Car park operators want electric cars charged without the driver handling the lead. They need a floor-mounted robot arm that plugs an AC charging lead into a parked car and draws it out again. It stands outdoors in the narrow strip beside a bay, on a concrete floor that takes anchors, and people walk past it.

A separate charger supplies 440 V, 32 A and a control pilot through a cable 16 mm across. The car's inlet is the seven-pole type to GB/T 20234.2, which takes a nose 51 mm across, 32 mm deep. Inlets dip about 10°.

If someone presses stop or the mains fails, the arm must not fall. Staff must still be able to free the car without mains power. The plug may never be drawn out live.

This is a premium product, bought for reliability before price. The maker is an ordinary machine builder with machining, sheet metal, welding, painting, printing and electronics assembly. It can buy castings, forgings, extrusions, mouldings, pressings and catalogue parts.

| Target or limit | Value |
|---|---|
| Yearly volume | 120 |
| Payload at the plug | 30 kg |
| Height of the inlet | 800 to 1,000 mm |
| Parking spread along the strip | 200 mm |
| Parking spread toward the robot | 150 mm |
| Inlet out of line | 2.5° each way |
| Floor unit, length with all movement | at most 1,450 mm |
| Floor unit, depth with connectors | at most 320 mm |
| Mass | at most 200 kg |
| Supply | 220 V, 1 kW peak |
| Protection | IP65 |
| Ambient temperature | −20 to +50 °C |

---

## What the parking bay asks of the arm

The car may stand 200 mm out along the strip and 150 mm out toward the robot, with its inlet anywhere from 800 to 1,000 mm high. The plug must arrive square to the inlet, dipped 10°. That takes three movements in one upright plane and one along the strip.

The hard load case is 30 kg with the arm stretched out. The hard space limit is a depth of 320 mm.

## Four axes in a narrow strip

| Choice | Taken | Rejected | Why it loses |
|---|---|---|---|
| Reach | Three parallel hinges | Telescopic beam on a mast | Stages 300 mm long with a third in overlap add 200 mm each; reaching 940 mm takes at least four |
| Movement along the strip | Slide under the housing | Turntable | 100 mm of offset at 800 mm turns the plug 7°, so the wrist needs another axis |
| Motors | In the housing, pulling ropes | At the joints | 6 kg at the elbow and 4 kg at the wrist would add 49 N m at the shoulder |
| Rope | Four falls of 3 mm | One of 6 mm | For the same bending ratio its rollers reach 99 mm from the arm's middle; the shell is 80 mm inside |

The links measure 444 and 423 mm between axes, and the plug's tip is 282 mm from the wrist. The shoulder moves −25 to 45° from the parked pose, the elbow −10 to 75° and the wrist −70 to 20°. With the plug dipped 10°, its tip then covers about 690 to 940 mm from the shoulder at every height asked. The slide moves 240 mm.

## The shoulder sets the drives

At the worst pose the plug is 1.035 m ahead of the shoulder: 30 × 9.81 × 1.035 = 305 N m. The arm, estimated at 15 kg, adds about 70, so the shoulder needs some 375 N m.

Each joint has a front and a back rope, and each rope has its own drive: a 1.27 N m servo, a 5:1 gearbox and a ball screw of 5 mm lead. At 85% efficiency the pull is 1.27 × 5 × 0.85 × 2π / 0.005 = 6.8 kN. A 3:1 gearbox would give only 4.1 kN, and I estimate that the payload asks up to 4.3 kN of one rope, still to be tested.

| Joint | Needed, N m | Back rope's rating at its shortest lever, N m |
|---|---|---|
| Shoulder | 375 | 376 |
| Elbow | 240 | 300 |
| Wrist | 88 | 217 |

The shoulder looks tight, but the elbow's and wrist's back ropes also cross it and help to lift: with the arm stretched out they bring some 240 of the 375 N m, as their levers at elbow and shoulder are both about 57 mm. Drums keep the back ropes' lever as the shoulder and elbow open.

The screw's thrust bearing is rated at 28 kN static. The motor brake is rated at 1.3 N m and slips at 1.3 × 5 / 0.85 × 2π / 0.005 = 9.6 kN, over twice what the payload asks of one rope. The arm hangs on load cells rated at 10 kN; a 2 N m brake would slip only at 14.8 kN, 148% of that. As a brake may hold more than its rating, the cells are bought safe to 15 kN.

## Ropes that fit inside the boots

Each fall is HMPE with 9 kN breaking load, 36 kN for the four. Allowing a fifth for bending and end fittings leaves 29 kN. That is over four times the rated pull and three times the pull at which the brake slips.

The rollers are 22 mm across at the groove's root, only 7.3 rope diameters. This is small for running fibre rope; it keeps the arm slim, but stays open until the ropes' life is proven. The ropes must be inspected each year. A parted rope would drop the arm, so the controller must count strokes and keep the arm parked once a safe share of the ropes' life is used. A proven rope life is still missed: before release loaded ropes must be run over these rollers until they fail, to find the number of strokes at which the arm is parked. The model has neither the count nor that number yet. It may bring rope changes more often, or call for larger rollers and shells.

Paired rollers on every guide disc lead the ropes past the joints. Each joint is an outer fork with two ball bearings and an inner fork on two stub axles. The middle stays open for cables. An encoder reads a magnet in one axle.

## Carriage and floor

The carriage runs on two size 20 rails, 124 mm apart. The arm's 375 N m puts 375 / 0.124 = 3.0 kN on the front rail, mostly on the block near the arm. A 200 W servo and a 16 × 5 ball screw push with 0.64 × 0.9 × 2π / 0.005 = 724 N.

The machine would tip if it stood free. About its front edge the payload and arm turn it with some 325 N m, while the other 150 kg hold with only 150 × 9.81 × 0.11 = 162 N m. Five M12 screws anchor the bed. Sockets in the plinth let the key reach them.

## A plug that gives, then stops

A rubber insert centres the plug and lets it tilt 3°. Beyond that, at about 3.5°, metal stops carry the payload so that the rubber does not. A domed keeper takes the plugging force in a conical seat.

The plug has no latch; the drives and brakes hold it. The pilot passes relays in the stop circuit, and the arm withdraws only after the charger reports that its contactor is open.

## Stop, power cut and cables

Two contactors in series cut both the motor bus and a separate wire that feeds gate drivers and brakes. A lowering load cannot feed that wire, so the brakes fall in. Without mains, a hold-to-run key and a 24 V battery let the drives unplug the car slowly.

The 16 mm charging cable and the camera lead run up the middle of all three joints, through acetal guides with a 40 mm mouth radius. At −20 °C acetal shrinks about (110 − 23) × 10⁻⁶ × 31 × 40 = 0.11 mm more than the fork, which cancels the 0.1 mm press fit. A barb therefore holds each guide. A cable chain serves the slide.

## Materials for 120 machines a year

This volume does not pay for die-casting or injection tools. Only rubber is moulded.

| Pieces | Material | Process | What it asks of the shape |
|---|---|---|---|
| Bed, plinth | S235 | Laser or saw, then milling | Flat rail seats, drains |
| Spine, bearing bulkhead | S235 | Milling | Guide and bearing seats |
| Platform, other bulkheads, sliders, forks, discs | 6061-T6 | Milling | Inside corners for a cutter |
| Link tubes | 6061-T6 | Sawn, welded to discs | Fork seats skimmed after welding |
| Rollers, drums | 6061-T6 | Turning | Open grooves |
| Pulleys; stub axles | C45; 42CrMo4 | Turning | Fits and threads on one axis |
| Covers, link skins | 5052-H32 | Laser, rolling | Bends in one direction |
| Head shell | A356 | Sand casting | 4 mm wall, milled fits |
| Face plate; ring lights | PA12; PETG | Powder; filament printing | Play for sealant |
| Link lights | Acrylic | Hot forming | Constant thickness |
| Boots; plug insert | EPDM; CR | Moulding | Even boot wall |
| Cable guides | Acetal | Turning | Barb, rounded mouths |

Motors, gearboxes, screws, rails, bearings, ropes, load cells, plug, camera, supplies and switchgear are bought.

## Putting it together and reaching it later

The bed gets its rails and slide drive first. The rope drives are built on the bench as one frame, then set on the platform with pedestal, motors and boards. The links follow from the shoulder up, each with its skin and boot; the hood goes over the lower link before that link's skin. Each joint's ropes go in with the link above it, before that link's skin covers their ends. They are tensioned at their terminals, and the back panel closes the housing.

For service the back panel comes off with six screws, and the hood lifts up the lower link. Changing ropes is a bench job.

## Checked against the brief

| Target | Verdict |
|---|---|
| 120 a year | Met: no piece needs high-volume tooling |
| 30 kg | To be tested: rated torque suffices at every joint, but the ropes' friction on pulleys, rollers and drums is not counted, nor the front ropes' counter-pull; both must be worked out |
| 800 to 1,000 mm high, 150 mm toward the robot | Met: about 215 mm remains after withdrawal room |
| 200 mm along the strip | Met: 240 mm |
| 2.5° out of line | To be tested: the metal leaves 3° free, but the rubber and the charging cable resist the tilt |
| 1,450 mm long | Met: 1,311 mm over both ends of travel |
| 320 mm deep | To be tested: 282 mm, front panel's crown to charging connector, which leaves 38 mm for the charger's own plug; an angled one that fits must be found |
| 200 kg | Estimated at 166 kg; to be weighed |
| 220 V, 1 kW | All axes at rated load and speed give 211 W mechanical; as the supplies can deliver 1,150 W, the drive supply's current limit must be set to keep the input within 1 kW; input to be tested |
| IP65 | To be tested on housing and arm; the slide's rails and screw lie outside the sealed room, under cover in a drained plinth |
| −20 to +50 °C | To be tested, once it is worked out how hot the supplies get in the sealed housing in the sun |
| Stop, power cut, live plug | Provided for; to be tested |
| People walking past | Not shown: at its drive's limit, 1.25 times the rated torque, the slide can push with 905 N; the contact forces of slide and arm must be worked out, and lower force limits or contact strips added where they could hurt |

Weak spots remain. With a level inlet at 800 mm, the depth window shrinks to about 70 mm. If the buyer expects such inlets, which is still to be asked, the wrist must bend beyond −70°. If all three back ropes reached the drives' 8.5 kN limit together, each shoulder bearing would see 12.7 kN, above its static rating of about 7.8 kN, and each elbow bearing 8.5 kN against about 6.6 kN. So the controller must stop all drives (this isn't in the model yet) when the load cells of the ropes across the shoulder add up to 11 kN, or those across the elbow to 10 kN. The payload and arm ask about 375 / 0.055 = 6.8 kN and 240 / 0.044 = 5.5 kN. Even with all the pull in an outer lane, which puts 68% of it on one shoulder bearing or 60% on one elbow bearing, and with the weight on top, these see at most 7.7 and 6.2 kN, friction aside. While the arm lowers, friction makes the ropes pull harder at the joints than at the cells, so it must be measured and both limits lowered to suit.

design.py (build123d, millimetres) builds the pieces and their assembly, and ends with product, the parts list, where each made piece names the folder of its shop programs. Its other words: bodies: what moves as one, the first standing still; joins: how the copies of a body hold; joints: a tree, each at 0 in the pose drawn; stops: copies that meet at the end of a range; couples: gears, screws, belts and cables; cables: drawn only; order: each copy with the way it comes from, and how far; show: about six seconds of the product at work; stands: false if it is held, hung or bolted down; mounted: what a wall, door or bench holds; slings: cloth or cord fast to two bodies; bends: pressed aside as the other moves; yearly: how many are made in a year; spec: the ratings, loads, sizes and flows of such a product; drives: what moves each axis; tools: tool points with their payload. Part 1 of 5:

FILE: design.py
"""Rope-driven charging robot for electric cars: a slide in the floor plinth, and an arm of three parallel hinges that six ropes pull from the housing."""

import functools
import math

from build123d import *


# ---------------------------------------------------------------- sizes of the outside
# Plinth
PLINTH_W, PLINTH_H, BED_T = 220, 40, 15
PLINTH_CORNER, PLINTH_TIP, PLINTH_BEVEL = 594, 611, 36
BAR_W, BAR_SEAM, NOSE_BACK, NOSE_PLAY = 20, 0.5, 552, 0.2
NOSE_LAND = 1  # the nose's slope ends in an upright land, not in a feather edge
TREAD_T, TREAD_END, TREAD_BAND = 15, -420, (80, 3)  # the band is raised, and runs under the hood's notch
BUFFER_X, BUFFER_D, BUFFER_L = -540, 16, 30

# Hood. A course is a row of (radius, angle, straight after it), from an end of the flat top downward.
SHEET_T = 2
HOOD_W, HOOD_LOW, HOOD_TOP, HOOD_FLAT = 260, 47, 283, (-378, 469)
HOOD_COURSES = ([(55, 69, 4), (850, 12, 25.5)], [(62, 73, 4), (600, 17, 13)])
SIDE_R, SIDE_Z = 520, 205  # the side panels' crown, and the height at which they are widest
NOTCH_W, NOTCH_TOP, HOOD_CORNER_R = 88, 57, 8
HUMP_W, HUMP_TOP, HUMP_FLAT = 220, 334, (-200, 477)
HUMP_COURSES = ([(45, 55, 37.4)], [(68, 55, 4), (290, 27, 34), (55, 48, 27.4)])
HUMP_OPENING, SKIRT_Z = (-250, 100), 249  # where the hood's opening begins (x) and ends (z)
HOOD_SEAM = 0.4  # under the opening, where the band's two arms are welded together
ARM_HOLE = (176, 204)  # longer across the housing, where the sleeve dips into it
LINE_X, LINE_Z, LINE_H = (-448, 532), 83, 5
LINE_T, LINE_LEAD = 1.5, (91, 3.2)  # the light line is bonded on to the unbroken panel, over a hole (x, d) for its lead

# Arm: the axes as (y, z), and the lean toward the car of the discs below and above each
ARM_X = 420
SHOULDER_AT, ELBOW_AT, WRIST_AT = (0, 368), (-24, 811), (-249, 1169)
SHOULDER_LEANS, ELBOW_LEANS, WRIST_LEANS = (0, 0), (35, 10), (10, 35)
SHELL_R, SHELL_T, SLEEVE_T, LAP, GLUE = 82.5, 2, 3, 35, 0.15
SLEEVE_R = SHELL_R + GLUE + SLEEVE_T
LIGHT_T, LIGHT_SWEEP, LAMP_SLOT = 1.5, 46, (36, 6)  # the crescents end blunt at this angle
# The links' shells: foot (y, z), lean, length, the lean of each end; the seam and the light's edge as heights every 15 degrees from the front
LOWER = dict(foot=(0, 395), lean=0, length=366, ends=(SHOULDER_LEANS[1], ELBOW_LEANS[0]), sleeve=-1, lamp=143,
             seam=[126, 136, 158, 191, 238, 293, 335, 362, 379, 389, 394, 396, 396], light=[156, 161, 175, 198, 230])
UPPER = dict(foot=(-27, 866), lean=39, length=341, ends=(ELBOW_LEANS[1], WRIST_LEANS[0]), sleeve=1, lamp=218,
             seam=[235, 225, 202, 167, 118, 68, 30, 5, -9, -16, -20, -22, -23], light=[205, 200, 185, 160, 127])
# Boots: the number of ribs, and the depth of the folds at the front and the back. Pulled flat, they are a tenth longer than the open side of their joint
SHOULDER_RIBS, ELBOW_RIBS, WRIST_RIBS = (8, (5.5, 8.5)), (10, (5.5, 10)), (8, (9, 6))
BOOT_T, RIB_PROUD, FOLD_W, BOOT_FOOT, FOOT_H = 1, 1.5, 0.6, (186, 214), 2.2
CUFF, WRIST_CUFF_SUNK, FOOT_BORE = 8, 15, (170, 198)  # the cuffs lie inside the shells; at the wrist so deep that the closed folds sink into the sleeve

# Head: sections as (back y, back z, throat y, throat z, half width, fullness at the back, at the throat)
NECK, NECK_R, NECK_BORE_R, HEAD_T = (-271, 1200), 83, 80.3, 4
HEAD_ROWS = [(-218, 1280, -352, 1177, 83, 2.1, 2.1), (-253, 1328, -361, 1205, 81.5, 2.2, 2.5), (-305, 1365, -367, 1231, 80, 2.25, 3),
             (-340, 1375, -380, 1234, 79, 2.3, 2.9), (-374, 1378, -393, 1236, 78.3, 2.4, 2.85), (-408, 1377, -408, 1238, 78, 2.4, 2.8)]
CREASE = 2  # the row in which neck and snout meet: smoothly at the back, in a crease at the throat
FACE_Y, FACE_T, FACE_EDGE_R, FACE_HOLE_D, FACE_SLIT = -418, 3, 7, 63, (50, 5, 1288)
RING, RING_D, RING_FLOOR = (-304, 1288), (58, 38), 66
# What fits in the cast head is milled: the lugs' pads, the neck's bore, the face's rim and rebate (the wall that it leaves, and its depth), the camera's opening and the rings' grooves.
# The pod and the ring lights have play to each side, and the sintered face plate twice as much, filled with sealant
LUG_PAD, FACE_REBATE, BEDDING = (10, 1.5), (2.5, 5), 0.2
POD_CORNER_R = 6.5  # under the chin, as round as the cutter leaves its opening
POD_W, POD_Z, POD_Y, POD_R = 58, (1193, 1233), (-372, -352), 24
LAMP_Y, LAMP_Z, LAMP_D, LAMP_STEM_D = -397, 1234, 18, 12
PLUG_Z, PLUG_Y, PLUG_FLANGE_D = 1336, -476, 84

PITCH = {2.5: 0.45, 3: 0.5, 4: 0.7, 5: 0.8, 6: 1, 8: 1.25}
CLEAR = {2.5: 2.9, 3: 3.4, 4: 4.5, 5: 5.5, 6: 6.6, 8: 9}
HEAD_D = {2.5: 4.5, 3: 5.5, 4: 7, 5: 8.5, 6: 10, 8: 13}
COUNTERBORE = {3: 6.5, 4: 8.2, 5: 9.5, 6: 11}
LEAD_IN, EDGE, FIT, INSIDE_R, DOWEL = 0.5, 0.3, 0.02, 7, (5, 12)
PIN_SLOT = (7, 6.5)  # the second dowel of a pair stands in a slot that points at the first, so their distance is free: length and depth
BEARINGS = {"6000": (10, 26, 8, 15.1), "6002": (15, 32, 9, 20.4), "6203": (17, 40, 12, 24.4), "6204": (20, 47, 14, 28.6), "6205": (25, 52, 15, 33.6),
            "NUP204": (20, 47, 14, 29.8)}  # bore, outside, width, inner ring
LOCKNUTS = {15: (25, 5, 1), 17: (28, 5, 1), 20: (32, 6, 1), 25: (38, 7, 1.5)}  # KM2 to KM5: outside, width, pitch
KM, SHIMS = {15: "KM2", 17: "KM3", 20: "KM4", 25: "KM5"}, {17: 24, 20: 28, 25: 35}  # shims to DIN 988: outside

# Floor unit
SLIDE_RANGE = (-170, 70)
RAIL = dict(w=20, h=17.5, x=(-410, 550), screw=5, sink=8.5, holes=[(-380 + 60 * k, 0) for k in range(16)])  # HGR20
RAIL_BLOCK = dict(w=44, low=4.6, h=30, length=77.5, body=50.5, holes=(18, 16), screw=5, deep=6)  # HGH20CA
RAIL_Y, RAIL_Z, RAIL_SEAT_W, BLOCK_X = 62, 14, 22, (-142, 404)
SHOE_L, SHOE_Y, SHOE_AHEAD = 77, (40, 84, 101), 36  # the strip that shows in the gap stands ahead of its block
# What the carriage uncovers at the arm's end is level with the plinth: a tread in the middle, a bellows on each rail, and a lip on the hood that sweeps them
MIDDLE_TREAD, MIDDLE_TREAD_SCREWS, BELLOWS_W, PLEATS, CLOTH_T, WIPER = (376, 75), [(480, 0), (535, 0)], 46, 10, 0.8, (3, 200, 15)
DRAINS, DRAIN_W = (-290, 10, 370), 12
BAR_SCREWS, NOSE_SCREWS, TREAD_SCREWS = (80, 480), [(568, -25), (568, 25)], [(-520, -60), (-520, 60)]
# Countersunk for M12 screws to ISO 10642 in threaded sleeves that are set in the floor with resin, 130 apart or more. Screw and key go straight down
# through a socket in the tread plate, the middle tread or the nose, which the carriage uncovers at one end of its travel or the other
ANCHOR_Y, ANCHOR_D, ANCHOR_SINK_D, ANCHOR_SOCKET_D = 65, 14, 27.5, 28
TREAD_ANCHORS, MIDDLE_ANCHORS, NOSE_ANCHORS = [(-450, -ANCHOR_Y), (-450, ANCHOR_Y)], [(445, 0)], [(571, -ANCHOR_Y), (571, ANCHOR_Y)]
SLIDE_Z, SLIDE_MOTOR_X, MOUNT_L, MOUNT_SCREWS, MOUNT_FOOT = 46, -105, 82, [(x, y) for x in (22, 73) for y in (-24, 24)], 20
END_BLOCK_X, END_BLOCK, END_BLOCK_SCREW_Y = 330, (16, 48, 49), 18.5
NUT_BLOCK_X, NUT_BLOCK, NUT_BLOCK_SCREWS = 215, (40, 60, 44), [(x, y) for x in (22, 34) for y in (-24, 24)]
LUG, LUG_SCREW_X = (40, 14, 31), 12
CHAIN = dict(centre=(120, 2), r=39.5, w=15, h=16.5, fixed=157, moving=243, z=15)
CHAIN_LEADS = [("motor", 5, -2.5, -2, -2.5), ("encoder", 4, 2.5, -2.5, 2.5), ("home", 3, 2, 2.5, 2.5), ("earth", 3, -2, 3, -3)]  # d, and the offsets in the bundle
CHANNEL, HOME_AT = ((-274, 184), (7, 19), 6), (290, 0)
SLIDE_SOCKETS, MOTOR_PLUG, SOCKET_THREAD = {"motor": (18, 10), "encoder": (18, -10)}, (15, 42), (12, 8)  # M12 connectors to IEC 61076-2 in the motor's back, as (y, z), clear of the rail blocks

# Bought units of the drives
SERVO_W, SERVO_FLANGE, SERVO_PILOT, SERVO_PCD, SERVO_SHAFT = 60, 8, (50, 3), 70, (14, 30)
ROPE_SERVO_L, SLIDE_SERVO_L, ROPE_SERVO_TORQUE, SLIDE_SERVO_TORQUE = 146, 90, 1.27, 0.64
OVERLOAD = 1.25  # the drives' current limit, as a multiple of the rated torque
GEARBOX_L, GEARBOX_PILOT, GEARBOX_PCD, GEARBOX_SHAFT_L, GEAR_RATIO = 80, (40, 3), 52, 33, 5
COUPLING, COUPLING_HUB, SPIDER, SCREW_END_D, SCREW_LEAD = (30, 35), 11, (10, 10), 12, 5  # jaw coupling of size 14: the shafts end flush with its hubs, 13 apart; the spider's width and hole
KEY, SCREW_FLAT = (5, 16, 9), 5.5  # the key to DIN 6885: width, length, and its top from the axis; the flat, from the axis
ROPE_NUT = dict(screw=20, d=36, length=51, flange=(58, 44, 10), pcd=47, bolt=6)  # SFU2005
SLIDE_NUT = dict(screw=16, d=28, length=50, flange=(48, 40, 10), pcd=38, bolt=5)  # SFU1605
MOUNT_RINGS = (59, 84, 71)  # the inner rings with their spacers: both ends, and the middle of the pair
SUPPORT = dict(bore=15, d=60, width=25, ring=26, pcd=46, bolt=6, way=32)  # ZKLF1560-2RS, 60 degrees, 17.9 kN dynamic and 28 kN static; it needs no pilot, and lines up with its screw
GUIDE = dict(w=42, h=9.5, x=(-39, 331), screw=4, sink=4.5, holes=[(-14 + 40 * k, y) for k in range(9) for y in (-11.5, 11.5)])  # SRS15W
GUIDE_SCREWS = [hole for k, hole in enumerate(GUIDE["holes"]) if k % 4 < 2]  # every other pair
GUIDE_BLOCK = dict(w=60, low=2.7, h=16, length=55.5, body=38.9, holes=(10, 22.5), screw=4, deep=4.5)  # SRS15WM
CELL, CELL_THREAD, TERMINAL, FERRULE, FERRULE_SUNK = (20, 25), (8, 10), (16, 63), (16, 24), 6
# Each rope is four falls of pre-stretched 12-strand HMPE, each of 9 kN breaking load or more. They run side by side in grooves of their own; thin falls suit the rollers that fit in the arm
ROPE_D, FALL_COUNT, FALL_PITCH, GROOVE_W, GROOVE_DEPTH = 3, 4, 3.3, 3.2, 1
FALLS = [(k - (FALL_COUNT - 1) / 2) * FALL_PITCH for k in range(FALL_COUNT)]
ROPE_WAY_D, SOCKET_THROAT_D, BUNDLE = 11, 9, [(-2.7, 0), (0, -1.6), (0, 1.6), (2.7, 0)]  # at both ends the falls close up to a bundle, and are spiked in a cone

# Carriage
PLATFORM_X, PLATFORM_W, PLATFORM_Z, PLATFORM_SLOT, CHAIN_HOLE = (-469, 548), 208, (67, 79), ((-275, 158), 66, 9.5), (305, -92, 16)
FLOOR_SEAL_Z, FLOOR_SQUEEZE, HOOD_SEAL, PLUG_SEAL = (67.5, 77.5), 3, (3.5, 4), (8, 8)  # foam strips; the plug's stays squeezed all round when the mount tilts to its stop
LEVELS, DRIVE_Y, ROPE_OFFSET = (234, 172, 110), 48, (26, 12)  # shoulder, elbow, wrist; the rope lies outboard of its screw, and lower
LANE_PITCH = 18
LANES = (-LANE_PITCH, 0, LANE_PITCH)  # where each joint's ropes rise through the deck, along the axes
MOTOR_WALL, BEARING_WALL, FRONT_WALL = (-152, -140), (-63, -47), (332, 344)
WALL_TOP, WALL_FOOT_Y, WING_Z, SKIRT_SCREW_Z, PANEL_SCREW_Z = 266, 88, (97, 236), 256, (104, 205)
SPINE_T, SPINE_TOP, SPINE_SCREW_Z, SPINE_DOWEL_Z = 16, 259, (90, 141, 203, 250), (110, 234)
SEAT_SUNK, GUIDE_SEAT_W, SPINE_CLAMPS = 1, 44, [(x, z) for x in (-10, 140, 290) for z in (141, 203)]  # milled seats of the guides and thrust bearings; holes that hold the spine for that
POST, POST_Y, POST_FOOT, POST_SCREW_Y, CROSSBAR, CROSSBAR_SCREW_Y = (-391, -379), 89, (80, 94), (86, 98), (220, 20), 99
PILLARS, PILLAR_D, PILLAR_BORE, PILLAR_L, SPIGOT = [(y, z) for y in (-96, 96) for z in (141, 203)], 18, 8.5, BEARING_WALL[0] - MOTOR_WALL[1], (12, 3)
STRUT_D, STRUT_L = 14, FRONT_WALL[0] - BEARING_WALL[1]
SLIDER_L, SLIDER_Y, SLIDER_H, SLIDER_FOOT, SLIDER_BLOCK_X, SLIDER_GRIP = 66, (-25, 38), 60, (103, 12), (31, 87), 36
SLIDER_AT = {-1: (140, 135, 117), 1: (70, 60, 80)}
CHEEK_X, CHEEK_Y, CHEEK_FEET, CHEEK_HEADS = (-76, 80), (52, 66), (-66, 32, 68), (-66, 48, 68)
CHEEK_WINDOW_X = (28, 56)
CHEEK_RELIEF = (28, 10, 1.5)  # the wrist ropes' terminals run in beside the cheeks at the end of their stroke: length, height and depth
DECK_Z, DECK_W = (284, 296), 200
PULLEY_R, PULLEY_D, PULLEY_W, PULLEY_LIP = 27.5, 58, 16, 2.5
KEEPER_PIN, KEEPER_PIN_GAP, KEEPER_PIN_ANGLES = (5, 30), 0.5, (40, 85)  # two pins close over each pulley's rim keep a slack rope in its grooves
PULLEY_BEARING, PULLEY_PRESS = "NUP204", 0.04
PANEL_LUG_T, PANEL_LUG_Y, PANEL_LUG_Z, PANEL_LUG_HOLES, PANEL_LUG_HOLE_D, PANEL_SHIFT = 3, 107, (88, 230), [(-115, 150), (-115, 215)], 5.3, 8
CHARGE_D, CHARGE_RUN, HOOD_SHIFT = 16, (116, 172), 6.5  # the hood is moved so far back to pass the front panel

# Joints: rollers lie so far from the pivot, below it and above; r is the forks' half width at the bearing, caps their screws' radius,
# drum the distance from the pivot of the drums, one to a rope, that keep the back ropes' lever when the joint opens; buffer the height of its end stops;
# lanes where its own ropes and those of the joints beyond run, about the middle of the arm; gap half the room between the inner fork's cheeks
SHOULDER = dict(at=SHOULDER_AT, leans=SHOULDER_LEANS, rollers=(59.5, 39.5), bearing="6205", r=35, caps=30.5, drum=45.5, buffer=30, range=(-25, 45), speed=10,
                lanes=LANES, gap=27)
ELBOW = dict(at=ELBOW_AT, leans=ELBOW_LEANS, rollers=(47.5, 47.5), bearing="6204", r=32, caps=28, drum=35, buffer=20, range=(-10, 75), speed=10,
             lanes=(-LANE_PITCH / 2, LANE_PITCH / 2), gap=22)
WRIST = dict(at=WRIST_AT, leans=WRIST_LEANS, rollers=(43.5, 41.5), bearing="6203", r=28, caps=24, drum=None, buffer=30, range=(-70, 20), speed=15,
             lanes=(0,), gap=22)
LEVER, DECK_LEVER = 52, DRIVE_Y + ROPE_OFFSET[0]
STOPS, STOP_EAR_R, OVERRUN = (10, 42), 9, 1  # four buffers under each joint, which the inner fork meets a degree past either end of the range; x from its cheeks' inner faces
ROLLER_R, ROLLER_D, ROLLER_W, BUSH = 12.5, 24, 14, (8.05, 10, 12)  # ROLLER_R: to the rope's middle; the bush's bore, outside and length
DRUM_R, DRUM_D, DRUM_L, DRUM_ANGLE, DRUM_EAR_R, DRUM_WASHER = 13.75, 26.5, 17.8, 16, 9, (16, 10.2, 4)  # the washers keep the elbow's drums in the ropes' lanes
DRUM_PIN_D, DRUM_PIN_LENGTHS, DRUM_BUSH = 10, (70, 80), (10.05, 12, 12)
PIN_D, PIN_LENGTHS, LANE_W, RIB_H, RIB_SIDE = 8, (26, 45, 60), 14.4, 19.5, 13.5
ROPE_SLOT_R, SLOT_SPARE, SLOT_RELIEF = 4.5, 6, (16, 10)  # the slots' corners, their length past the rope's middle, and their relief's width and depth
SHOULDER_DISC_D = 156  # the shoulder's disc is larger, to hold the ribs of three lanes, and has two flats as far apart as the other discs are across
DISC_D, DISC_T, WAY_D, BUS_X, BUS_D, DISC_EARTH = 148, 12, 30, 66, 9, (-22, -30)  # the earth stud's x is from the inner face of the inner fork's cheek
FORK_BASE, FORK_HALF, FORK_SCREWS, FORK_DOWELS = 11, 26.5, (13, 19), [(-29, 0), (29, 0)]
# A guide lines the way through each fork and disc. Its bore: the throat, the radius and height of the trumpet toward the joint, the radius and angle of the flare behind the disc
THROAT_D, TRUMPET, FLARE, GUIDE_FLANGE_D, GUIDE_PRESS, CLAMP_L = 24, (40, 18), (5, 50), 35, 0.1, 7
BARB, BARB_PLAY, BARB_RECESS_D, FORK_WAY_D = 0.3, 0.3, 32, 31  # acetal shrinks out of its press fit in frost, so a barb, which passes the fork's seat, catches behind the disc
USB_D, ARM_WAYS = 4, (2, -9)  # where the charging cable and the camera's lead pass the joints, toward the back
INNER_CHEEK_T, SHIM_T, AXLE_HEAD, AXLE_RIM = 14, 1, 4, 2.5
CAP_SPIGOT, CAP_WALL, CAP_FLOOR, CAP_WINDOW_D = 2, 3.5, 3.5, 18
MAGNET, ENCODER_D, ENCODER_SCREWS = (6, 2.5), 42, [(-14.5, 0), (14.5, 0)]
HOLDER, HOLDER_SUNK, SPANNER_R = (10, 7.5), 6, 8  # an aluminium holder keeps the magnet off the steel: 48 mT at the sensor, which needs 35 to 70
SHELL_SCREWS, LUG_INSIDE, LUG_HALF, SHELL_LUG_T, LUG_STEP, LUG_STEP_X, HEAD_LUG = (62, 27), 56, 35, 3, 6, 55.5, (12, 10)
LOWER_TUBE, UPPER_TUBE, TUBE_SUNK, TUBE_PLAY = (65, 4), (55, 5), 2, 0.2  # outside and wall; each end sits in a recess of its disc
# Discs: joint, below (0) or above (1) it, lanes that pass, lane that ends, the ropes' slant on the link's side, and where the tube meets it
SHOULDER_DISC = dict(joint=SHOULDER, side=1, through=SHOULDER["lanes"][1:], ends=SHOULDER["lanes"][:1], slant=0, tube=0)
LOWER_ELBOW_DISC = dict(joint=ELBOW, side=0, through=ELBOW["lanes"], ends=(), slant=-35, tube=-16)
UPPER_ELBOW_DISC = dict(joint=ELBOW, side=1, through=ELBOW["lanes"][1:], ends=ELBOW["lanes"][:1], slant=28, tube=-3)
WRIST_DISC = dict(joint=WRIST, side=0, through=WRIST["lanes"], ends=(), slant=28, tube=8)
HEAD_DISC = dict(joint=WRIST, side=1, through=(), ends=WRIST["lanes"], slant=0, tube=None)
LOWER_FRAME, UPPER_FRAME = (SHOULDER_DISC, LOWER_ELBOW_DISC, LOWER_TUBE), (UPPER_ELBOW_DISC, WRIST_DISC, UPPER_TUBE)

# Head link and plug mount; y falls from the back toward the car
HEAD_CHEEK_X, HEAD_CHEEK_FOOT, HEAD_CHEEK_SCREWS = (23, 31), 30, (27, 18)
HEAD_CHEEK = [(-352, 1366), (-369, 1366), (-369, 1302), (-352, 1276), (-352, 1204)]
CAMERA, CAMERA_Z, CAMERA_BAR_Y, CAMERA_BAR_Z, CAMERA_BAR_SCREW_Z, POD_SCREWS = (22, 14), 1215, (-352, -342), (1209, 1232), (1214, 1227), [(-19, 1219), (19, 1219)]
GLASS_T, GLASS_IN, LENS_D, CAMERA_LEAD_D = 1.5, 3, 12, 12
MOUNT_Y, MOUNT_W, MOUNT_T, MOUNT_BORE, MOUNT_SCREWS_AT, LID_T, FACE_SCREW_X, MOUNT_TILT = -369, 68, 30, 62, (27, 26), 4, 36, 3
INSERT_RIM, INSERT_HUB, INSERT_SPOKES = (54, 16), (40, 12), (8, 5)
STEM_W, STEM_BORE, STEM_NECK, STEM_FLANGE, STEM_SCREW_R, KEEPER, KEEPER_SCREW = 26, 18, (32, 8), (46, 6), 19, (44, 15), 9
# The rubber only centres the plug. Pushing in, the keeper's dome turns in the housing's cone; at 3.5 degrees its rim meets the bore and the stem's neck the lid, which carry the payload
DOME_R, KEEPER_BORE, MOUNT_WAY, LID_HOLE_D = 27, 46, (35, 1), 33.4
CARRIER_D, CARRIER_L, CARRIER_T, PLUG_FLANGE_T, PLUG_SPIGOT, PLUG_SCREW_R = 52, 14, 4, 12, 5, 36
# The plug's nose mates with a seven-pole AC inlet to GB/T 20234.2: 51 across with a flat, 32 of engagement, and pins in wells that take the inlet's sockets, as (x, y, well, pin)
NOSE_D, NOSE_FLAT, NOSE_L = 51, 18.7, 32
POLES = [(0, 0, 14.5, 6), (-16, 0, 14.5, 6), (16, 0, 14.5, 6), (-8, -13.9, 14.5, 6), (8, -13.9, 14.5, 6), (-8, 11.2, 10, 3), (8, 11.2, 10, 3)]

# Electrics: units as (middle x, middle y, length, width, height)
TRAY_X, TRAY_Y, TRAY_T, TRAY_SCREW_Y, LEAD_HOLES, LEAD_HOLE_D = (-200, FRONT_WALL[1]), (-110, 106), 4, (-96, 31.5), [(100, -95), (100, 95), (305, -94)], 16
SUPPLY_48, SUPPLY_24, COMPUTER, FILTER = (-72, -30.5, 220, 115, 41), (-95, 63.5, 174, 55, 26), (245, -32, 120, 100, 40), (-429, -85, 50, 35, 40)
CONTACTORS, EAR = [(42, 62, 32, 44, 45), (100, 62, 32, 44, 45)], 10
BATTERY, SHUNT = (523, -56, 70, 37, 70), (523, 56, 70, 37, 70)  # these two stand across the platform
CONTROLS = {"Stop button": (318, 309, 22.5), "Release button": (368, 309, 22.5), "Remote socket": (-180, 314, 16.2), "Antenna": (265, 309, 16.2), "Vent": (215, 309, 12.2)}  # in the back cheek, away from the car: x, z, hole
ANTENNA, COAX_D, COAX_SOCKET_Z = (36, 16), 3, 302  # the housing is all metal, so the computer's radio has a puck outside: across and high
VENT = (12, 10, 16, 7)  # the sealed housing and arm breathe through its membrane: thread, its length, across the flats, and high
BOARD_T, BOARD_R, STANDOFF_D, PLATE_STANDOFF, TRAY_STANDOFF = 1.6, 2, 4.2, 8, 10
DRIVE_BOARD, CONTROL_BOARD, BOARD_HOLE_IN = (124, 50), (120, 116), 4
CONTROL_AT, SLIDE_BOARD_AT, DRIVE_BOARD_X = (108, -30), (207, 62), -230
DRIVE_PLATE_X, DRIVE_PLATE_Y, DRIVE_PLATE_H, DRIVE_FLANGE_Y = -298, 82, 182, 106
# The rail runs lengthwise, so that the modules (DIN 43880, two poles) lie across the housing, with 27 or more free before the terminals in their end faces
DIN_AT, DIN_L, DIN_SCREW_X, MODULE_W, MODULE_L, MODULE_TERMINAL = (-418, 5), 76, 25, 36, 90, (7, 10, 25)  # the terminals' width, depth and height
INLET_X, INLET_Y, INLET_T, INLET_TOP, INLET_FOOT, INLET_W = -418, 104, 4, 200, 72, 50
INLET_D, INLET_HOLE_D, INLET_BODY, INLET_BARREL, INLET_STUB = 40, 40.5, (46, 18), 30, 14  # a connector of size M40
GLAND_Z, GLAND_HOLE_D, INLET_FOOT_SCREWS = 112, 16.2, [(-14, 82), (14, 82)]
PANEL_HOLES = {"Gland": (GLAND_Z, 28), "Inlet": (CHARGE_RUN[1], INLET_D + 4)}
# Earth studs: the supply's; the bed's and front panel's; the back panel's; the hood's and arm's; the filter's and tray's; the charging circuit's and surge protector's
EARTHS, BED_EARTH, TRAY_EARTH = [(-453, 62), (260, -95), (260, 95), (365, -20), (-455, -54), (-435, 62)], (202, 31), (-191, 15)
PANEL_TAB, HOOD_TAB, TAB_H = (200, 100), (-7, 3), 11  # earthing tabs: (x, z) on the panels; y, and degrees up the last arc, on the hood's end
# Where the leads meet the boards, in each board's own (x, y)
DRIVE_PORTS = {"motor": (-59, -8), "encoder": (-58.5, 10), "power in": (9.5, -22), "power out": (9.5, 22), "hold in": (17, -22), "hold out": (17, 22), "bus in": (-16, -21.5), "bus out": (-16, 21.5)}
CONTROL_PORTS = {"supply": (-40, 42), "stop": (40, 42), "coil 1": (-24, 51), "coil 2": (-8, 51), "back line": (8, 51), "front line": (8, -51), "home": (24, -51),
                 "back bus": (-40, 22), "front bus": (-40, -42), "slide bus": (24, 51), "computer": (40, 22), "arm bus": (40, -22), "arm lamps": (40, -42),
                 "remote": (40, 1), "enable": (-24, -51), "battery": (26, -34), "release": (26, 34), "pilot": (53, 38), "charger": (53, -38),
                 **{f"cell {k}": (-22 + 16 * (k % 3), 34 if k > 2 else -34) for k in range(6)}}
ENCODER_PORTS = [(0, -16), (0, 16)]

# ---------------------------------------------------------------- helpers
LOW, HIGH = (Align.CENTER, Align.CENTER, Align.MIN), (Align.CENTER, Align.CENTER, Align.MAX)
X, Y, Z = Vector(1, 0, 0), Vector(0, 1, 0), Vector(0, 0, 1)
SIDES, FAR = (-1, 1), 700


def sin(degrees):
    return math.sin(math.radians(degrees))


def cos(degrees):
    return math.cos(math.radians(degrees))


def tan(degrees):
    return math.tan(math.radians(degrees))


def leaning(point, lean, x=0):
    """The frame at (y, z) whose z leans toward the car."""
    return Location((x, *point), (lean, 0, 0))


def block(x, y, z, mode=Mode.ADD):
    """A box between two values on each axis."""
    with Locations((min(x), min(y), min(z))):
        Box(abs(x[1] - x[0]), abs(y[1] - y[0]), abs(z[1] - z[0]), align=Align.MIN, mode=mode)


def rod(d, z0, z1, places=((0, 0),), plane=Plane.XY, mode=Mode.ADD):
    """Cylinders that stand on a plane, between two heights."""
    with Locations(*[plane.location * Pos(x, y, min(z0, z1)) for x, y in places]):
        Cylinder(d / 2, abs(z1 - z0), align=LOW, mode=mode)


def across(outline, half, mode=Mode.ADD):
    """A sketch in (y, z), extruded to both sides along x."""
    extrude(Plane.YZ * outline, half, dir=(1, 0, 0), both=True, mode=mode)


def both(*points):
    """Each (x, y) and its mirror images in both axes."""
    return sorted({(i * x + 0, j * y + 0) for x, y in points for i in SIDES for j in SIDES})


def circle_of(radius, count, first=45):
    return [(radius * cos(first + 360 * k / count), radius * sin(first + 360 * k / count)) for k in range(count)]


def on_x(x, points):
    return [(x, y, z) for y, z in points]


def on_y(y, points):
    return [(x, y, z) for x, z in points]


def on_z(z, points):
    return [(x, y, z) for x, y in points]


def facing(point, way):
    """The frame at a point whose z looks that way."""
    return Plane(point, x_dir=Y if abs(way.X) > 0.5 else X, z_dir=way).location


def drill(d, depth, points, way):
    """Holes from points on a face that looks that way."""
    with Locations(*[facing(point, way) for point in points]):
        Cylinder(d / 2, depth, align=HIGH, mode=Mode.SUBTRACT)


def tap(size, depth, points, way, blind=False):
    """Tapped holes; a blind one is drilled three pitches deeper."""
    drill(size, depth, points, way)
    if blind:
        drill(round(size - PITCH[size], 1), depth + 3 * PITCH[size], points, way)


def counterbore(size, sink, depth, points, way):
    drill(CLEAR[size], depth, points, way)
    drill(COUNTERBORE[size], sink, points, way)


def before_reaming(d):
    return round(0.98 * d, 1)


def seat(d, depth, points, way, blind=False):
    """Reamed or bored holes with a lead-in; a blind reamed one is drilled a little deeper."""
    drill(d, depth, points, way)
    with Locations(*[facing(point, way) for point in points]):
        Cone(d / 2, d / 2 + LEAD_IN, LEAD_IN, align=HIGH, mode=Mode.SUBTRACT)
    if blind:
        drill(before_reaming(d), depth + 0.6, points, way)


def hole_and_slot(first, second, way):
    """A reamed hole for the dowel that places a piece, and a slot for the one that only keeps it from turning."""
    seat(DOWEL[0], DOWEL[1] / 2, [first], way, blind=True)
    mouth = Plane(second, x_dir=Vector(second) - Vector(first), z_dir=-way)
    for wider, depth, taper in ((0, PIN_SLOT[1], 0), (2 * LEAD_IN, LEAD_IN, 45)):
        with BuildSketch(mouth) as outline:
            SlotOverall(PIN_SLOT[0] + wider, DOWEL[0] + wider)
        extrude(outline.sketch, depth, taper=taper, mode=Mode.SUBTRACT)


def slab(outline, plane, thickness, mode=Mode.ADD):
    """A sketch laid on a plane and extruded along its normal."""
    extrude(plane * outline, abs(thickness), dir=plane.z_dir * math.copysign(1, thickness), mode=mode)


def rounded(x, y, radius):
    """A rectangle between two values on each axis, with round corners, as a sketch."""
    with BuildSketch() as outline:
        with Locations((sum(x) / 2, sum(y) / 2)):
            RectangleRounded(abs(x[1] - x[0]), abs(y[1] - y[0]), radius)
    return outline.sketch


def turned(profile, axis=Axis.Z, mode=Mode.ADD):
    """A body of revolution from (radius, place along the axis) points."""
    points = [(r, 0, z) if axis == Axis.Z else (z, r, 0) for r, z in profile]
    revolve(Face(Wire.make_polygon(points)), axis, mode=mode)


def thread(size, start, end, male=False, pitch=None):
    return {"male": male, "d": size, "pitch": pitch or PITCH[size], "from": list(start), "to": list(end)}


def threads(size, depth, points, way):
    return [thread(size, point, Vector(point) - way * depth) for point in points]


def side_y(z, under=0):
    """Half the width of the housing at a height, on the side panel's outside or so far under it."""
    return HOOD_W / 2 - SIDE_R + math.sqrt((SIDE_R - under) ** 2 - (z - SIDE_Z) ** 2)


def course_points(x, top, side, course, under=0):
    """Along a course, so far under the sheet's outside: the middle and the end of each arc, and the end of its straight."""
    z, turned, points = top - under, 0, []
    for radius, angle, straight in course:
        r = radius - under
        arc = [(x + side * r * (sin(turned + a) - sin(turned)), z + r * (cos(turned + a) - cos(turned))) for a in (angle / 2, angle)]
        turned += angle
        x, z = arc[1][0] + side * straight * cos(turned), arc[1][1] - straight * sin(turned)
        points.append((*arc, (x, z)))
    return points


def draw_courses(flat, top, courses, under=0):
    """Draws the flat top and both courses into the open line, and gives the two free ends."""
    Line((flat[0], top - under), (flat[1], top - under))
    ends = []
    for x, side, course in zip(flat, SIDES, courses):
        last = (x, top - under)
        for middle, end, further in course_points(x, top, side, course, under):
            ThreePointArc(last, middle, end)
            Line(end, further)
            last = further
        ends.append(last)
    return ends


def band_section(flat, top, courses, under=(0, SHEET_T)):
    with BuildSketch() as section:
        with BuildLine():
            outer, inner = [draw_courses(flat, top, courses, depth) for depth in under]
            for a, b in zip(outer, inner):
                Line(a, b)
        make_face()
    return section.sketch


def between_panels(under=SHEET_T):
    """The room between the side panels, or so far under their outsides, as (y, z)."""
    with BuildSketch() as room:
        with Locations((HOOD_W / 2 - SIDE_R, SIDE_Z)):
            Circle(SIDE_R - under)
        with Locations((SIDE_R - HOOD_W / 2, SIDE_Z)):
            Circle(SIDE_R - under, mode=Mode.INTERSECT)
    return room.sketch


def inside_hood():
    """The room under the hood band, as (x, z)."""
    with BuildSketch() as room:
        with BuildLine():
            Line(*draw_courses(HOOD_FLAT, HOOD_TOP, HOOD_COURSES, SHEET_T))
        make_face()
    return room.sketch


def shell_radii(link, end):
    """Outside and inside, at the foot (0) or top (1) of a link."""
    return (SLEEVE_R, SLEEVE_R - SLEEVE_T) if 2 * end - 1 == link["sleeve"] else (SHELL_R, SHELL_R - SHELL_T)


def rim_heights(link, end):
    """The slanted foot or top of a link's shell: heights every 15 degrees from the front."""
    return [end * link["length"] - shell_radii(link, end)[0] * cos(angle) * tan(link["ends"][end] - link["lean"]) for angle in range(0, 181, 15)]


def round_edge(heights, radius):
    """A curve on a cylinder, through heights every 15 degrees to both sides of the front."""
    last = len(heights) - 1
    closed = last == 12
    steps = range(-last, last + 1 - closed)
    points = [Vector(radius * sin(15 * k), -radius * cos(15 * k), heights[abs(k)]) for k in steps]
    return Edge.make_spline(points, periodic=closed, parameters=list(range(len(points) + closed)))


def cut_round(tube, heights, keep):
    """Cuts a tube along a curve, square to its wall, and keeps what lies below (0) or above (1)."""
    knife = Face.make_surface_from_curves(round_edge(heights, SHELL_R - 10), round_edge(heights, SHELL_R + 10))
    return ShapeList(tube.split(knife, Keep.ALL)).sort_by(Axis.Z)[-keep]


def head_section(row, under=0, beyond=0):
    """A section of the head: an oval, so far under the skin, from its back to its throat."""
    back, throat = Vector(0, *row[:2]), Vector(0, *row[2:4])
    toward = (back - throat).normalized()
    middle = (back + throat) / 2 + Vector(1, 0, 0).cross(toward) * beyond
    wide, deep, points = row[4] - under, (back - throat).length / 2 - under, []
    for angle in range(0, 360, 15):
        n = row[5] if angle < 180 else row[6]
        r = (abs(sin(angle)) ** n + abs(cos(angle)) ** n) ** (-1 / n)
        points.append(middle + Vector(wide * r * cos(angle), 0, 0) + toward * deep * r * sin(angle))
    points = points[6:] + points[:6]
    return Wire([Edge.make_spline(points, periodic=True, parameters=list(range(len(points) + 1)))])


NECK_ROW = (NECK[0] + NECK_R * cos(WRIST_LEANS[1]), NECK[1] + NECK_R * sin(WRIST_LEANS[1]),
            NECK[0] - NECK_R * cos(WRIST_LEANS[1]), NECK[1] - NECK_R * sin(WRIST_LEANS[1]), NECK_R, 2, 2)


@functools.cache
def head_body(under=0):
    """The head's skin, or the room so far under it, which runs past both open ends."""
    rows = [NECK_ROW, *HEAD_ROWS]
    beyond = [-0.5 * bool(under)] + [0] * (len(rows) - 2) + [0.5 * bool(under)]
    sections = [head_section(row, under, b) for row, b in zip(rows, beyond)]
    return Solid.make_loft(sections[:CREASE + 2]).fuse(Solid.make_loft(sections[CREASE + 1:]))


def pod_outline(grow=0):
    """The camera pod seen from the car, as (x, z)."""
    with BuildSketch() as outline:
        with Locations((0, sum(POD_Z) / 2)):
            Rectangle(POD_W + 2 * grow, POD_Z[1] - POD_Z[0] + 2 * grow)
        for end, radius in ((0, POD_R), (-1, POD_CORNER_R)):
            fillet(outline.vertices().group_by(Axis.Y)[end], radius + grow)
    return outline.sketch


def boot_ring(frame, slant, radius, half_width=None):
    """A section of a boot round a frame's z, cut at a slant: its front, its back and its half width."""
    return *[(frame * Pos(0, side * radius, side * radius * tan(slant))).position for side in SIDES], half_width or radius


def rim_ring(link, end, radius, sunk=0):
    """A boot's section at an end of a link, or so far inside its shell."""
    frame = leaning(link["foot"], link["lean"]) * Pos(0, 0, link["length"] * end + (1 - 2 * end) * sunk)
    return boot_ring(frame, link["ends"][end] - link["lean"], radius)


def cuff(link, end, sunk=-GLUE):
    """The two sections of a cuff that is bonded inside a shell, in rising order."""
    return [rim_ring(link, end, shell_radii(link, end)[1] - GLUE, depth) for depth in (sunk, sunk + CUFF)][::1 - 2 * end]


def ribs_between(first, last, count, depths):
    """The sections of a row of round ribs, from the floor of one fold to that of the last."""
    rings = []
    for k in range(count):
        for way, flank, sink in ((-1, 1, 1), (-1, 2 / 3, 0.2), (0, 0, 0), (1, 2 / 3, 0.2), (1, 1, 1)):
            places = [(k + 0.5 + way * flank * (0.5 - count * FOLD_W / 2 / (b - a).length)) / count for a, b in zip(first[:2], last[:2])]
            front, back = (a + (b - a) * t for a, b, t in zip(first, last, places))
            inward = (back - front).normalized() * sink
            rings.append((front + inward * depths[0], back - inward * depths[1], first[2] + (last[2] - first[2]) * sum(places) / 2 - sink * sum(depths) / 2))
    return rings


def boot_inside(rings):
    """The sections that lie one wall's thickness under those of a boot's outside; the first and the last stay in their planes."""
    lines = []
    for which, side in enumerate(SIDES):
        points = [ring[which] for ring in rings]
        normals = [X.cross(b - a).normalized() * side for a, b in zip(points, points[1:])]
        ways = [rings[0][1] - rings[0][0], *[a + b for a, b in zip(normals, normals[1:])], rings[-1][1] - rings[-1][0]]
        lines.append([point + way * (BOOT_T / way.dot(normal)) for point, way, normal in zip(points, ways, normals + normals[-1:])])
    return [(front, back, ring[2] - BOOT_T) for ring, front, back in zip(rings, *lines)]


def oval(front, back, half_width):
    plane = Plane((front + back) / 2, x_dir=back - front, z_dir=X.cross(back - front))
    return Wire([Edge.make_ellipse(max((back - front).length / 2, half_width + 1e-3), half_width, plane, start, start + 90) for start in range(0, 360, 90)])


def boot(rings):
    """Lofted up the outside and down the inside."""
    ovals = [oval(*ring) for ring in rings + boot_inside(rings)[::-1]]
    with BuildPart() as part:
        add(Solid.make_loft(ovals + ovals[:1], ruled=True))
    return part.part


# ---------------------------------------------------------------- floor unit
BAR_Y, NOSE_HALF = (PLINTH_W - BAR_W) / 2, PLINTH_W / 2 - BAR_W
NOSE_R = (NOSE_HALF ** 2 + (PLINTH_TIP - PLINTH_CORNER) ** 2) / (2 * (PLINTH_TIP - PLINTH_CORNER))
BAR_H, BED_SINK, SHOE_T = PLINTH_H - BED_T, 7, PLATFORM_Z[0] - RAIL_Z - RAIL_BLOCK["h"]
PLINTH_SCREWS = both(*[(x, BAR_Y) for x in BAR_SCREWS], *NOSE_SCREWS)
RAIL_SCREWS = [(x, side * RAIL_Y) for x, _ in RAIL["holes"] for side in SIDES]
MOUNT_FEET = [(SLIDE_MOTOR_X + x, y) for x, y in MOUNT_SCREWS]
END_BLOCK_FEET = [(END_BLOCK_X + END_BLOCK[0] / 2, side * END_BLOCK_SCREW_Y) for side in SIDES]
CHAIN_FOOT = (CHAIN["fixed"] - 6, CHAIN["centre"][1] + CHAIN["r"] - CHAIN["w"] / 2 - 5)
HOME_SCREWS = [(HOME_AT[0] + x, HOME_AT[1]) for x in (-10, -2)]
LUG_X = BUFFER_X + (BUFFER_D + LUG[0]) / 2 - SLIDE_RANGE[0]
BUFFERS = [(BUFFER_X, 0), (LUG_X + (BUFFER_D + LUG[0]) / 2 + SLIDE_RANGE[1], 0)]


def rail_seats():
    """Each rail lies against the outer edge of its seat."""
    datum = RAIL_Y + RAIL["w"] / 2
    return [rounded((RAIL["x"][0] - 8, RAIL["x"][1] + 8), (side * datum, side * (datum - RAIL_SEAT_W)), INSIDE_R) for side in SIDES]


def bed_channels():
    """One for the slide's leads, and drains that run under the rails and out at the back."""
    drains = [rounded((x - DRAIN_W / 2, x + DRAIN_W / 2), (2 - NOSE_HALF, PLINTH_W / 2 + DRAIN_W), DRAIN_W / 2 - 0.5) for x in DRAINS]
    return [rounded(*CHANNEL[:2], 5.5), *drains]


def make_bed():
    with BuildPart() as part:
        with BuildSketch():
            with BuildLine():
                for side in SIDES:
                    ThreePointArc((side * PLINTH_CORNER, -NOSE_HALF), (side * PLINTH_TIP, 0), (side * PLINTH_CORNER, NOSE_HALF))
                    Polyline(*[(x * PLINTH_CORNER, side * y) for x, y in ((-1, NOSE_HALF), (-1, PLINTH_W / 2), (1, PLINTH_W / 2), (1, NOSE_HALF))])
            make_face()
        extrude(amount=BED_T)
        for outlines, floor in ((rail_seats(), RAIL_Z), (bed_channels(), BED_T - CHANNEL[2])):
            for outline in outlines:
                slab(outline, Plane.XY.offset(floor), BED_T, Mode.SUBTRACT)
        counterbore(6, BED_SINK, BED_T, on_z(0, PLINTH_SCREWS + TREAD_SCREWS), -Z)
        with Locations(*on_z(BED_T, TREAD_ANCHORS + MIDDLE_ANCHORS + NOSE_ANCHORS)):
            CounterSinkHole(ANCHOR_D / 2, ANCHOR_SINK_D / 2, BED_T, 90)
        tap(5, BED_T, on_z(BED_T, RAIL_SCREWS + MOUNT_FEET + END_BLOCK_FEET + [BED_EARTH]), Z)
        tap(6, BED_T, on_z(BED_T, BUFFERS + MIDDLE_TREAD_SCREWS), Z)
        tap(4, BED_T, on_z(BED_T, [CHAIN_FOOT, *HOME_SCREWS]), Z)
    return part.part


def make_plinth_bar():
    with BuildPart() as part:
        with BuildSketch(Plane.XZ):
            Polygon((BAR_SEAM / 2, 0), (PLINTH_CORNER, 0), (PLINTH_CORNER - PLINTH_BEVEL, BAR_H), (BAR_SEAM / 2, BAR_H), align=None)
        extrude(amount=BAR_W / 2, both=True)
        tap(6, 10, [(x, 0, 0) for x in BAR_SCREWS], -Z, blind=True)
    return part.part

def make_plinth_nose():
    with BuildPart() as part:
        with Locations((PLINTH_TIP - NOSE_R, 0, 0)):
            Cone(NOSE_R, NOSE_R - PLINTH_BEVEL, BAR_H, align=LOW, rotation=(0, 0, 180))
            Cylinder(NOSE_R - NOSE_LAND * PLINTH_BEVEL / BAR_H, BAR_H, align=LOW, rotation=(0, 0, 180), mode=Mode.INTERSECT)
        block((NOSE_BACK, FAR), (NOSE_PLAY - NOSE_HALF, NOSE_HALF - NOSE_PLAY), (0, BAR_H), Mode.INTERSECT)
        tap(6, 10, on_z(0, NOSE_SCREWS), -Z, blind=True)
    return part.part


def make_anchor_nose():
    """The nose under the arm, with sockets in its far slope"""
    with BuildPart() as part:
        add(make_plinth_nose())
        drill(ANCHOR_SOCKET_D, BAR_H, on_z(BAR_H, NOSE_ANCHORS), Z)
    return part.part


def make_tread_plate():
    ends, top = (0.5 - NOSE_BACK, TREAD_END), TREAD_T + TREAD_BAND[1]
    with BuildPart() as part:
        slab(rounded(ends, (0.5 - NOSE_HALF, NOSE_HALF - 0.5), 3), Plane.XY, TREAD_T)
        block(ends, (-TREAD_BAND[0] / 2, TREAD_BAND[0] / 2), (0, top))
        drill(BUFFER_D + 1, top, on_z(top, BUFFERS[:1]), Z)
        drill(ANCHOR_SOCKET_D, top, on_z(top, TREAD_ANCHORS), Z)
        tap(6, 9.6, on_z(0, TREAD_SCREWS), -Z, blind=True)
    return part.part


def make_middle_tread():
    with BuildPart() as part:
        block((MIDDLE_TREAD[0], NOSE_BACK - 0.5), (-MIDDLE_TREAD[1] / 2, MIDDLE_TREAD[1] / 2), (0, BAR_H))
        counterbore(6, BED_SINK, BAR_H, on_z(BAR_H, MIDDLE_TREAD_SCREWS), Z)
        drill(ANCHOR_SOCKET_D, BAR_H, on_z(BAR_H, MIDDLE_ANCHORS), Z)
    return part.part


def make_end_block():
    _, outside, width, _ = BEARINGS["6000"]
    axis = [(0, 0, SLIDE_Z - BED_T)]
    with BuildPart() as part:
        block((0, END_BLOCK[0]), (-END_BLOCK[1] / 2, END_BLOCK[1] / 2), (0, END_BLOCK[2]))
        seat(outside, width + 2, axis, -X)
        drill(outside - 4, END_BLOCK[0], axis, -X)
        counterbore(5, 9, END_BLOCK[2], [(x - END_BLOCK_X, y, END_BLOCK[2]) for x, y in END_BLOCK_FEET], Z)
    return part.part


def make_nut_block():
    length, width, height = NUT_BLOCK
    top = PLATFORM_Z[0] - SLIDE_Z
    with BuildPart() as part:
        block((0, length), (-width / 2, width / 2), (top - height, top))
        seat(SLIDE_NUT["d"], length, [(0, 0, 0)], -X)
        tap(SLIDE_NUT["bolt"], 12, on_x(0, circle_of(SLIDE_NUT["pcd"] / 2, 4)), -X, blind=True)
        tap(5, 12, on_z(top, NUT_BLOCK_SCREWS), Z, blind=True)
        tap(4, 9, [(CHAIN["moving"] - NUT_BLOCK_X, -width / 2, -4)], -Y, blind=True)
    return part.part


def make_shoe():
    """It serves all four blocks, turned or upside down."""
    half, (inner, step, outer) = SHOE_L / 2, [y - RAIL_Y for y in SHOE_Y]
    with BuildPart() as part:
        with BuildSketch() as outline:
            Polygon((-half, inner), (half, inner), (half, step - 5), (SHOE_AHEAD + half, step - 5), (SHOE_AHEAD + half, outer), (SHOE_AHEAD - half, outer),
                    (SHOE_AHEAD - half, step), (-half, step), align=None)
            fillet([v for v in outline.vertices() if inner < v.Y < outer and abs(v.X - SHOE_AHEAD / 2) < half], INSIDE_R)
        extrude(amount=SHOE_T / 2, both=True)
        drill(CLEAR[5], SHOE_T, on_z(SHOE_T / 2, both(RAIL_BLOCK["holes"])), Z)
    return part.part


def make_stop_lug():
    with BuildPart() as part:
        slab(rounded((-LUG[0] / 2, LUG[0] / 2), (-LUG[1] / 2, LUG[1] / 2), 2), Plane.XY, LUG[2])
        counterbore(5, 6, LUG[2], on_z(0, both((LUG_SCREW_X, 0))), -Z)
    return part.part


# ---------------------------------------------------------------- carriage
LUG_SCREWS = [(LUG_X + side * LUG_SCREW_X, 0) for side in SIDES]
POST_FEET = [(sum(POST) / 2, side * y) for y in POST_SCREW_Y for side in SIDES]
BULKHEADS, POST_TOP = (POST, MOTOR_WALL, FRONT_WALL), HOOD_TOP - 2 * SHEET_T - CROSSBAR[1]
SUPPORT_X, SUPPORT_SCREWS = BEARING_WALL[0] + SEAT_SUNK, circle_of(SUPPORT["pcd"] / 2, 3, 90)
SHOE_SCREWS = [(x + dx, side * RAIL_Y + dy) for x in BLOCK_X for side in SIDES for dx, dy in both(RAIL_BLOCK["holes"])]
NUT_BLOCK_TOPS = [(NUT_BLOCK_X + x, y) for x, y in NUT_BLOCK_SCREWS]
WALL_FEET = [(sum(wall) / 2, side * WALL_FOOT_Y) for wall in (BEARING_WALL, FRONT_WALL) for side in SIDES]
PEDESTAL_FEET = [(ARM_X + x, side * sum(CHEEK_Y) / 2) for x in CHEEK_FEET for side in SIDES]
DECK_SCREWS = [(x, side * sum(CHEEK_Y) / 2) for x in CHEEK_HEADS for side in SIDES]
DRIVE_AXES = [(side * DRIVE_Y, z) for side in SIDES for z in LEVELS]
PULLEYS = [(lane - PULLEY_R, z - ROPE_OFFSET[1] + PULLEY_R) for lane, z in zip(LANES, LEVELS)]
KEEPER_PIN_R = (PULLEY_D + KEEPER_PIN[0]) / 2 + KEEPER_PIN_GAP
KEEPER_PINS = [(x + KEEPER_PIN_R * sin(angle), z - KEEPER_PIN_R * cos(angle)) for x, z in PULLEYS for angle in KEEPER_PIN_ANGLES]
SLIDER_SCREWS = [[(middle + x, z) for x, z in both(GUIDE_BLOCK["holes"])] for middle in SLIDER_BLOCK_X]
DIN_SCREWS = [(DIN_AT[0] + side * DIN_SCREW_X, DIN_AT[1]) for side in SIDES]
INLET_FEET = [(INLET_X + x, y) for x, y in INLET_FOOT_SCREWS]
PLATFORM_T, SHOE_SINK = PLATFORM_Z[1] - PLATFORM_Z[0], 5.5


def ears(unit):
    """Where the two screws of an electrical unit stand."""
    reach = (unit[2] + EAR) / 2
    return [(unit[0], unit[1] + side * reach) if unit in (BATTERY, SHUNT) else (unit[0] + side * reach, unit[1]) for side in SIDES]


def round_axes(radius):
    """A bolt circle of four about each rope drive's axis."""
    return [(y + dy, z + dz) for y, z in DRIVE_AXES for dy, dz in circle_of(radius, 4)]


def panel_normal(z):
    return Vector(0, side_y(z) - HOOD_W / 2 + SIDE_R, z - SIDE_Z) / SIDE_R


def panel_point(x, z, under=0):
    return Vector(x, side_y(z), z) - panel_normal(z) * under


def platform_outline(under=0):
    return rounded((PLATFORM_X[0] + under, PLATFORM_X[1] - under), (under - PLATFORM_W / 2, PLATFORM_W / 2 - under), 4 - under)


def make_platform():
    top = PLATFORM_Z[1]
    with BuildPart() as part:
        slab(platform_outline(), Plane.XY.offset(top), -PLATFORM_T)
        slab(rounded(PLATFORM_SLOT[0], (-PLATFORM_SLOT[1] / 2, PLATFORM_SLOT[1] / 2), 10), Plane.XY.offset(PLATFORM_Z[0]), PLATFORM_SLOT[2], Mode.SUBTRACT)  # the slide's motor passes here
        counterbore(5, SHOE_SINK, PLATFORM_T, on_z(top, SHOE_SCREWS + NUT_BLOCK_TOPS), Z)
        drill(CLEAR[5], PLATFORM_T, on_z(top, POST_FEET), Z)
        drill(CLEAR[6], PLATFORM_T, on_z(top, WALL_FEET), Z)
        drill(CLEAR[8], PLATFORM_T, on_z(top, PEDESTAL_FEET), Z)
        drill(CHAIN_HOLE[2], PLATFORM_T, on_z(top, [CHAIN_HOLE[:2]]), Z)
        tap(5, PLATFORM_T, on_z(top, LUG_SCREWS + INLET_FEET + EARTHS), Z)
        tap(4, PLATFORM_T, on_z(top, DIN_SCREWS + ears(FILTER) + ears(BATTERY) + ears(SHUNT)), Z)
    return part.part


def make_spine():
    ends = (BEARING_WALL[1], FRONT_WALL[0])
    with BuildPart() as part:
        block(ends, (-SPINE_T / 2, SPINE_T / 2), (PLATFORM_Z[1], SPINE_TOP))
        for level in LEVELS:  # each guide lies against the lower edge of its seat
            for side in SIDES:
                block(ends, (side * (SPINE_T / 2 - SEAT_SUNK), side * SPINE_T), (level - GUIDE["w"] / 2, level - GUIDE["w"] / 2 + GUIDE_SEAT_W), Mode.SUBTRACT)
        drill(CLEAR[6], SPINE_T, on_y(SPINE_T / 2, SPINE_CLAMPS), Y)
        tap(GUIDE["screw"], SPINE_T, [(x, SPINE_T / 2, z + dz) for x, dz in GUIDE_SCREWS for z in LEVELS], Y)
        for x, side in zip(ends, SIDES):
            tap(6, 15, [(x, 0, z) for z in SPINE_SCREW_Z], X * side, blind=True)
            seat(DOWEL[0], DOWEL[1] / 2, [(x, 0, z) for z in SPINE_DOWEL_Z], X * side, blind=True)
    return part.part


def make_strut():
    """Shares the ropes' pull with the spine, outboard of the screws; both are ground to one length."""
    with BuildPart() as part:
        rod(STRUT_D, 0, STRUT_L)
        tap(8, 16, [(0, 0, 0)], -Z, blind=True)
        tap(8, 16, [(0, 0, STRUT_L)], Z, blind=True)
    return part.part


def winged(wall, before, after, mirrored):
    """A plate whose wing carries a side panel, with a notch for the charging cable; its outline runs through corners before and after the wing."""
    low, skirt = PLATFORM_W / 2, HUMP_W / 2 - SHEET_T
    with BuildPart() as part:
        with BuildSketch(Plane.YZ.offset(wall[0])) as outline:
            with BuildLine():
                wing = [(side_y(z, SHEET_T), z) for z in (WING_Z[0], SIDE_Z, WING_Z[1])]
                Polyline(*before, (low, PLATFORM_Z[1]), (low, WING_Z[0] - 12), wing[0])
                ThreePointArc(*wing)
                Polyline(wing[2], (skirt, WING_Z[1] + 7), *after)
                if mirrored:
                    mirror(about=Plane.YZ)
            make_face()
            fillet([v for v in outline.vertices() if round(v.Y) in (WING_Z[0] - 12, WING_Z[1] + 7, POST_FOOT[1] + 5)], INSIDE_R)
            with Locations((CHARGE_RUN[0] + 20, CHARGE_RUN[1])):
                SlotCenterToCenter(40, CHARGE_D + 4, mode=Mode.SUBTRACT)
        extrude(amount=wall[1] - wall[0])
        for z in PANEL_SCREW_Z:
            tap(5, 11, [panel_point(sum(wall) / 2, z, SHEET_T)], panel_normal(z), blind=True)
    return part.part


def winged_wall(wall):
    """A bulkhead, which also carries the tray and the hood."""
    skirt, middle = HUMP_W / 2 - SHEET_T, sum(wall) / 2
    with BuildPart() as part:
        add(winged(wall, [(0, PLATFORM_Z[1])], [(skirt, WALL_TOP), (0, WALL_TOP)], mirrored=True))
        tap(5, 11, [(middle, skirt, SKIRT_SCREW_Z)], Y, blind=True)
        tap(4, 9, [(middle, y, WALL_TOP) for y in TRAY_SCREW_Y], Z, blind=True)
    return part.part


def make_post():
    """Holds a side panel on its seals beside the mains gear. Turned round, it serves the front."""
    half, foot = (POST[1] - POST[0]) / 2, (POST_FOOT[0], PLATFORM_Z[1])
    with BuildPart() as part:
        add(winged((-half, half), [foot], [(HUMP_W / 2 - SHEET_T, POST_TOP), (POST_Y, POST_TOP), (POST_Y, POST_FOOT[1] + 5), POST_FOOT, foot], mirrored=False))
        tap(5, 10, [(0, y, PLATFORM_Z[1]) for y in POST_SCREW_Y], -Z, blind=True)
        tap(4, 12, [(0, CROSSBAR_SCREW_Y, POST_TOP)], Z, blind=True)
        seat(DOWEL[0], DOWEL[1] / 2, [(-half, -y, z) for y, z in PANEL_LUG_HOLES], -X, blind=True)
    return part.part


def make_crossbar():
    """Ties the posts together, and bears the hood's flat end if someone sits on it."""
    half = (POST[1] - POST[0]) / 2
    with BuildPart() as part:
        block((-half, half), (-CROSSBAR[0] / 2, CROSSBAR[0] / 2), (0, CROSSBAR[1]))
        counterbore(4, 5, CROSSBAR[1], on_z(CROSSBAR[1], both((0, CROSSBAR_SCREW_Y))), Z)
    return part.part


def make_motor_wall():
    thick = MOTOR_WALL[1] - MOTOR_WALL[0]
    with BuildPart() as part:
        add(winged_wall(MOTOR_WALL))
        seat(GEARBOX_PILOT[0], thick, on_x(MOTOR_WALL[0], DRIVE_AXES), -X)
        drill(CLEAR[5], thick, on_x(MOTOR_WALL[0], round_axes(GEARBOX_PCD / 2)), -X)
        drill(CLEAR[8], thick, on_x(MOTOR_WALL[0], PILLARS), -X)
        seat(SPIGOT[0], SPIGOT[1] + 0.5, on_x(MOTOR_WALL[1], PILLARS), X)
        seat(DOWEL[0], DOWEL[1] / 2, on_x(MOTOR_WALL[1], PANEL_LUG_HOLES), X, blind=True)
    return part.part
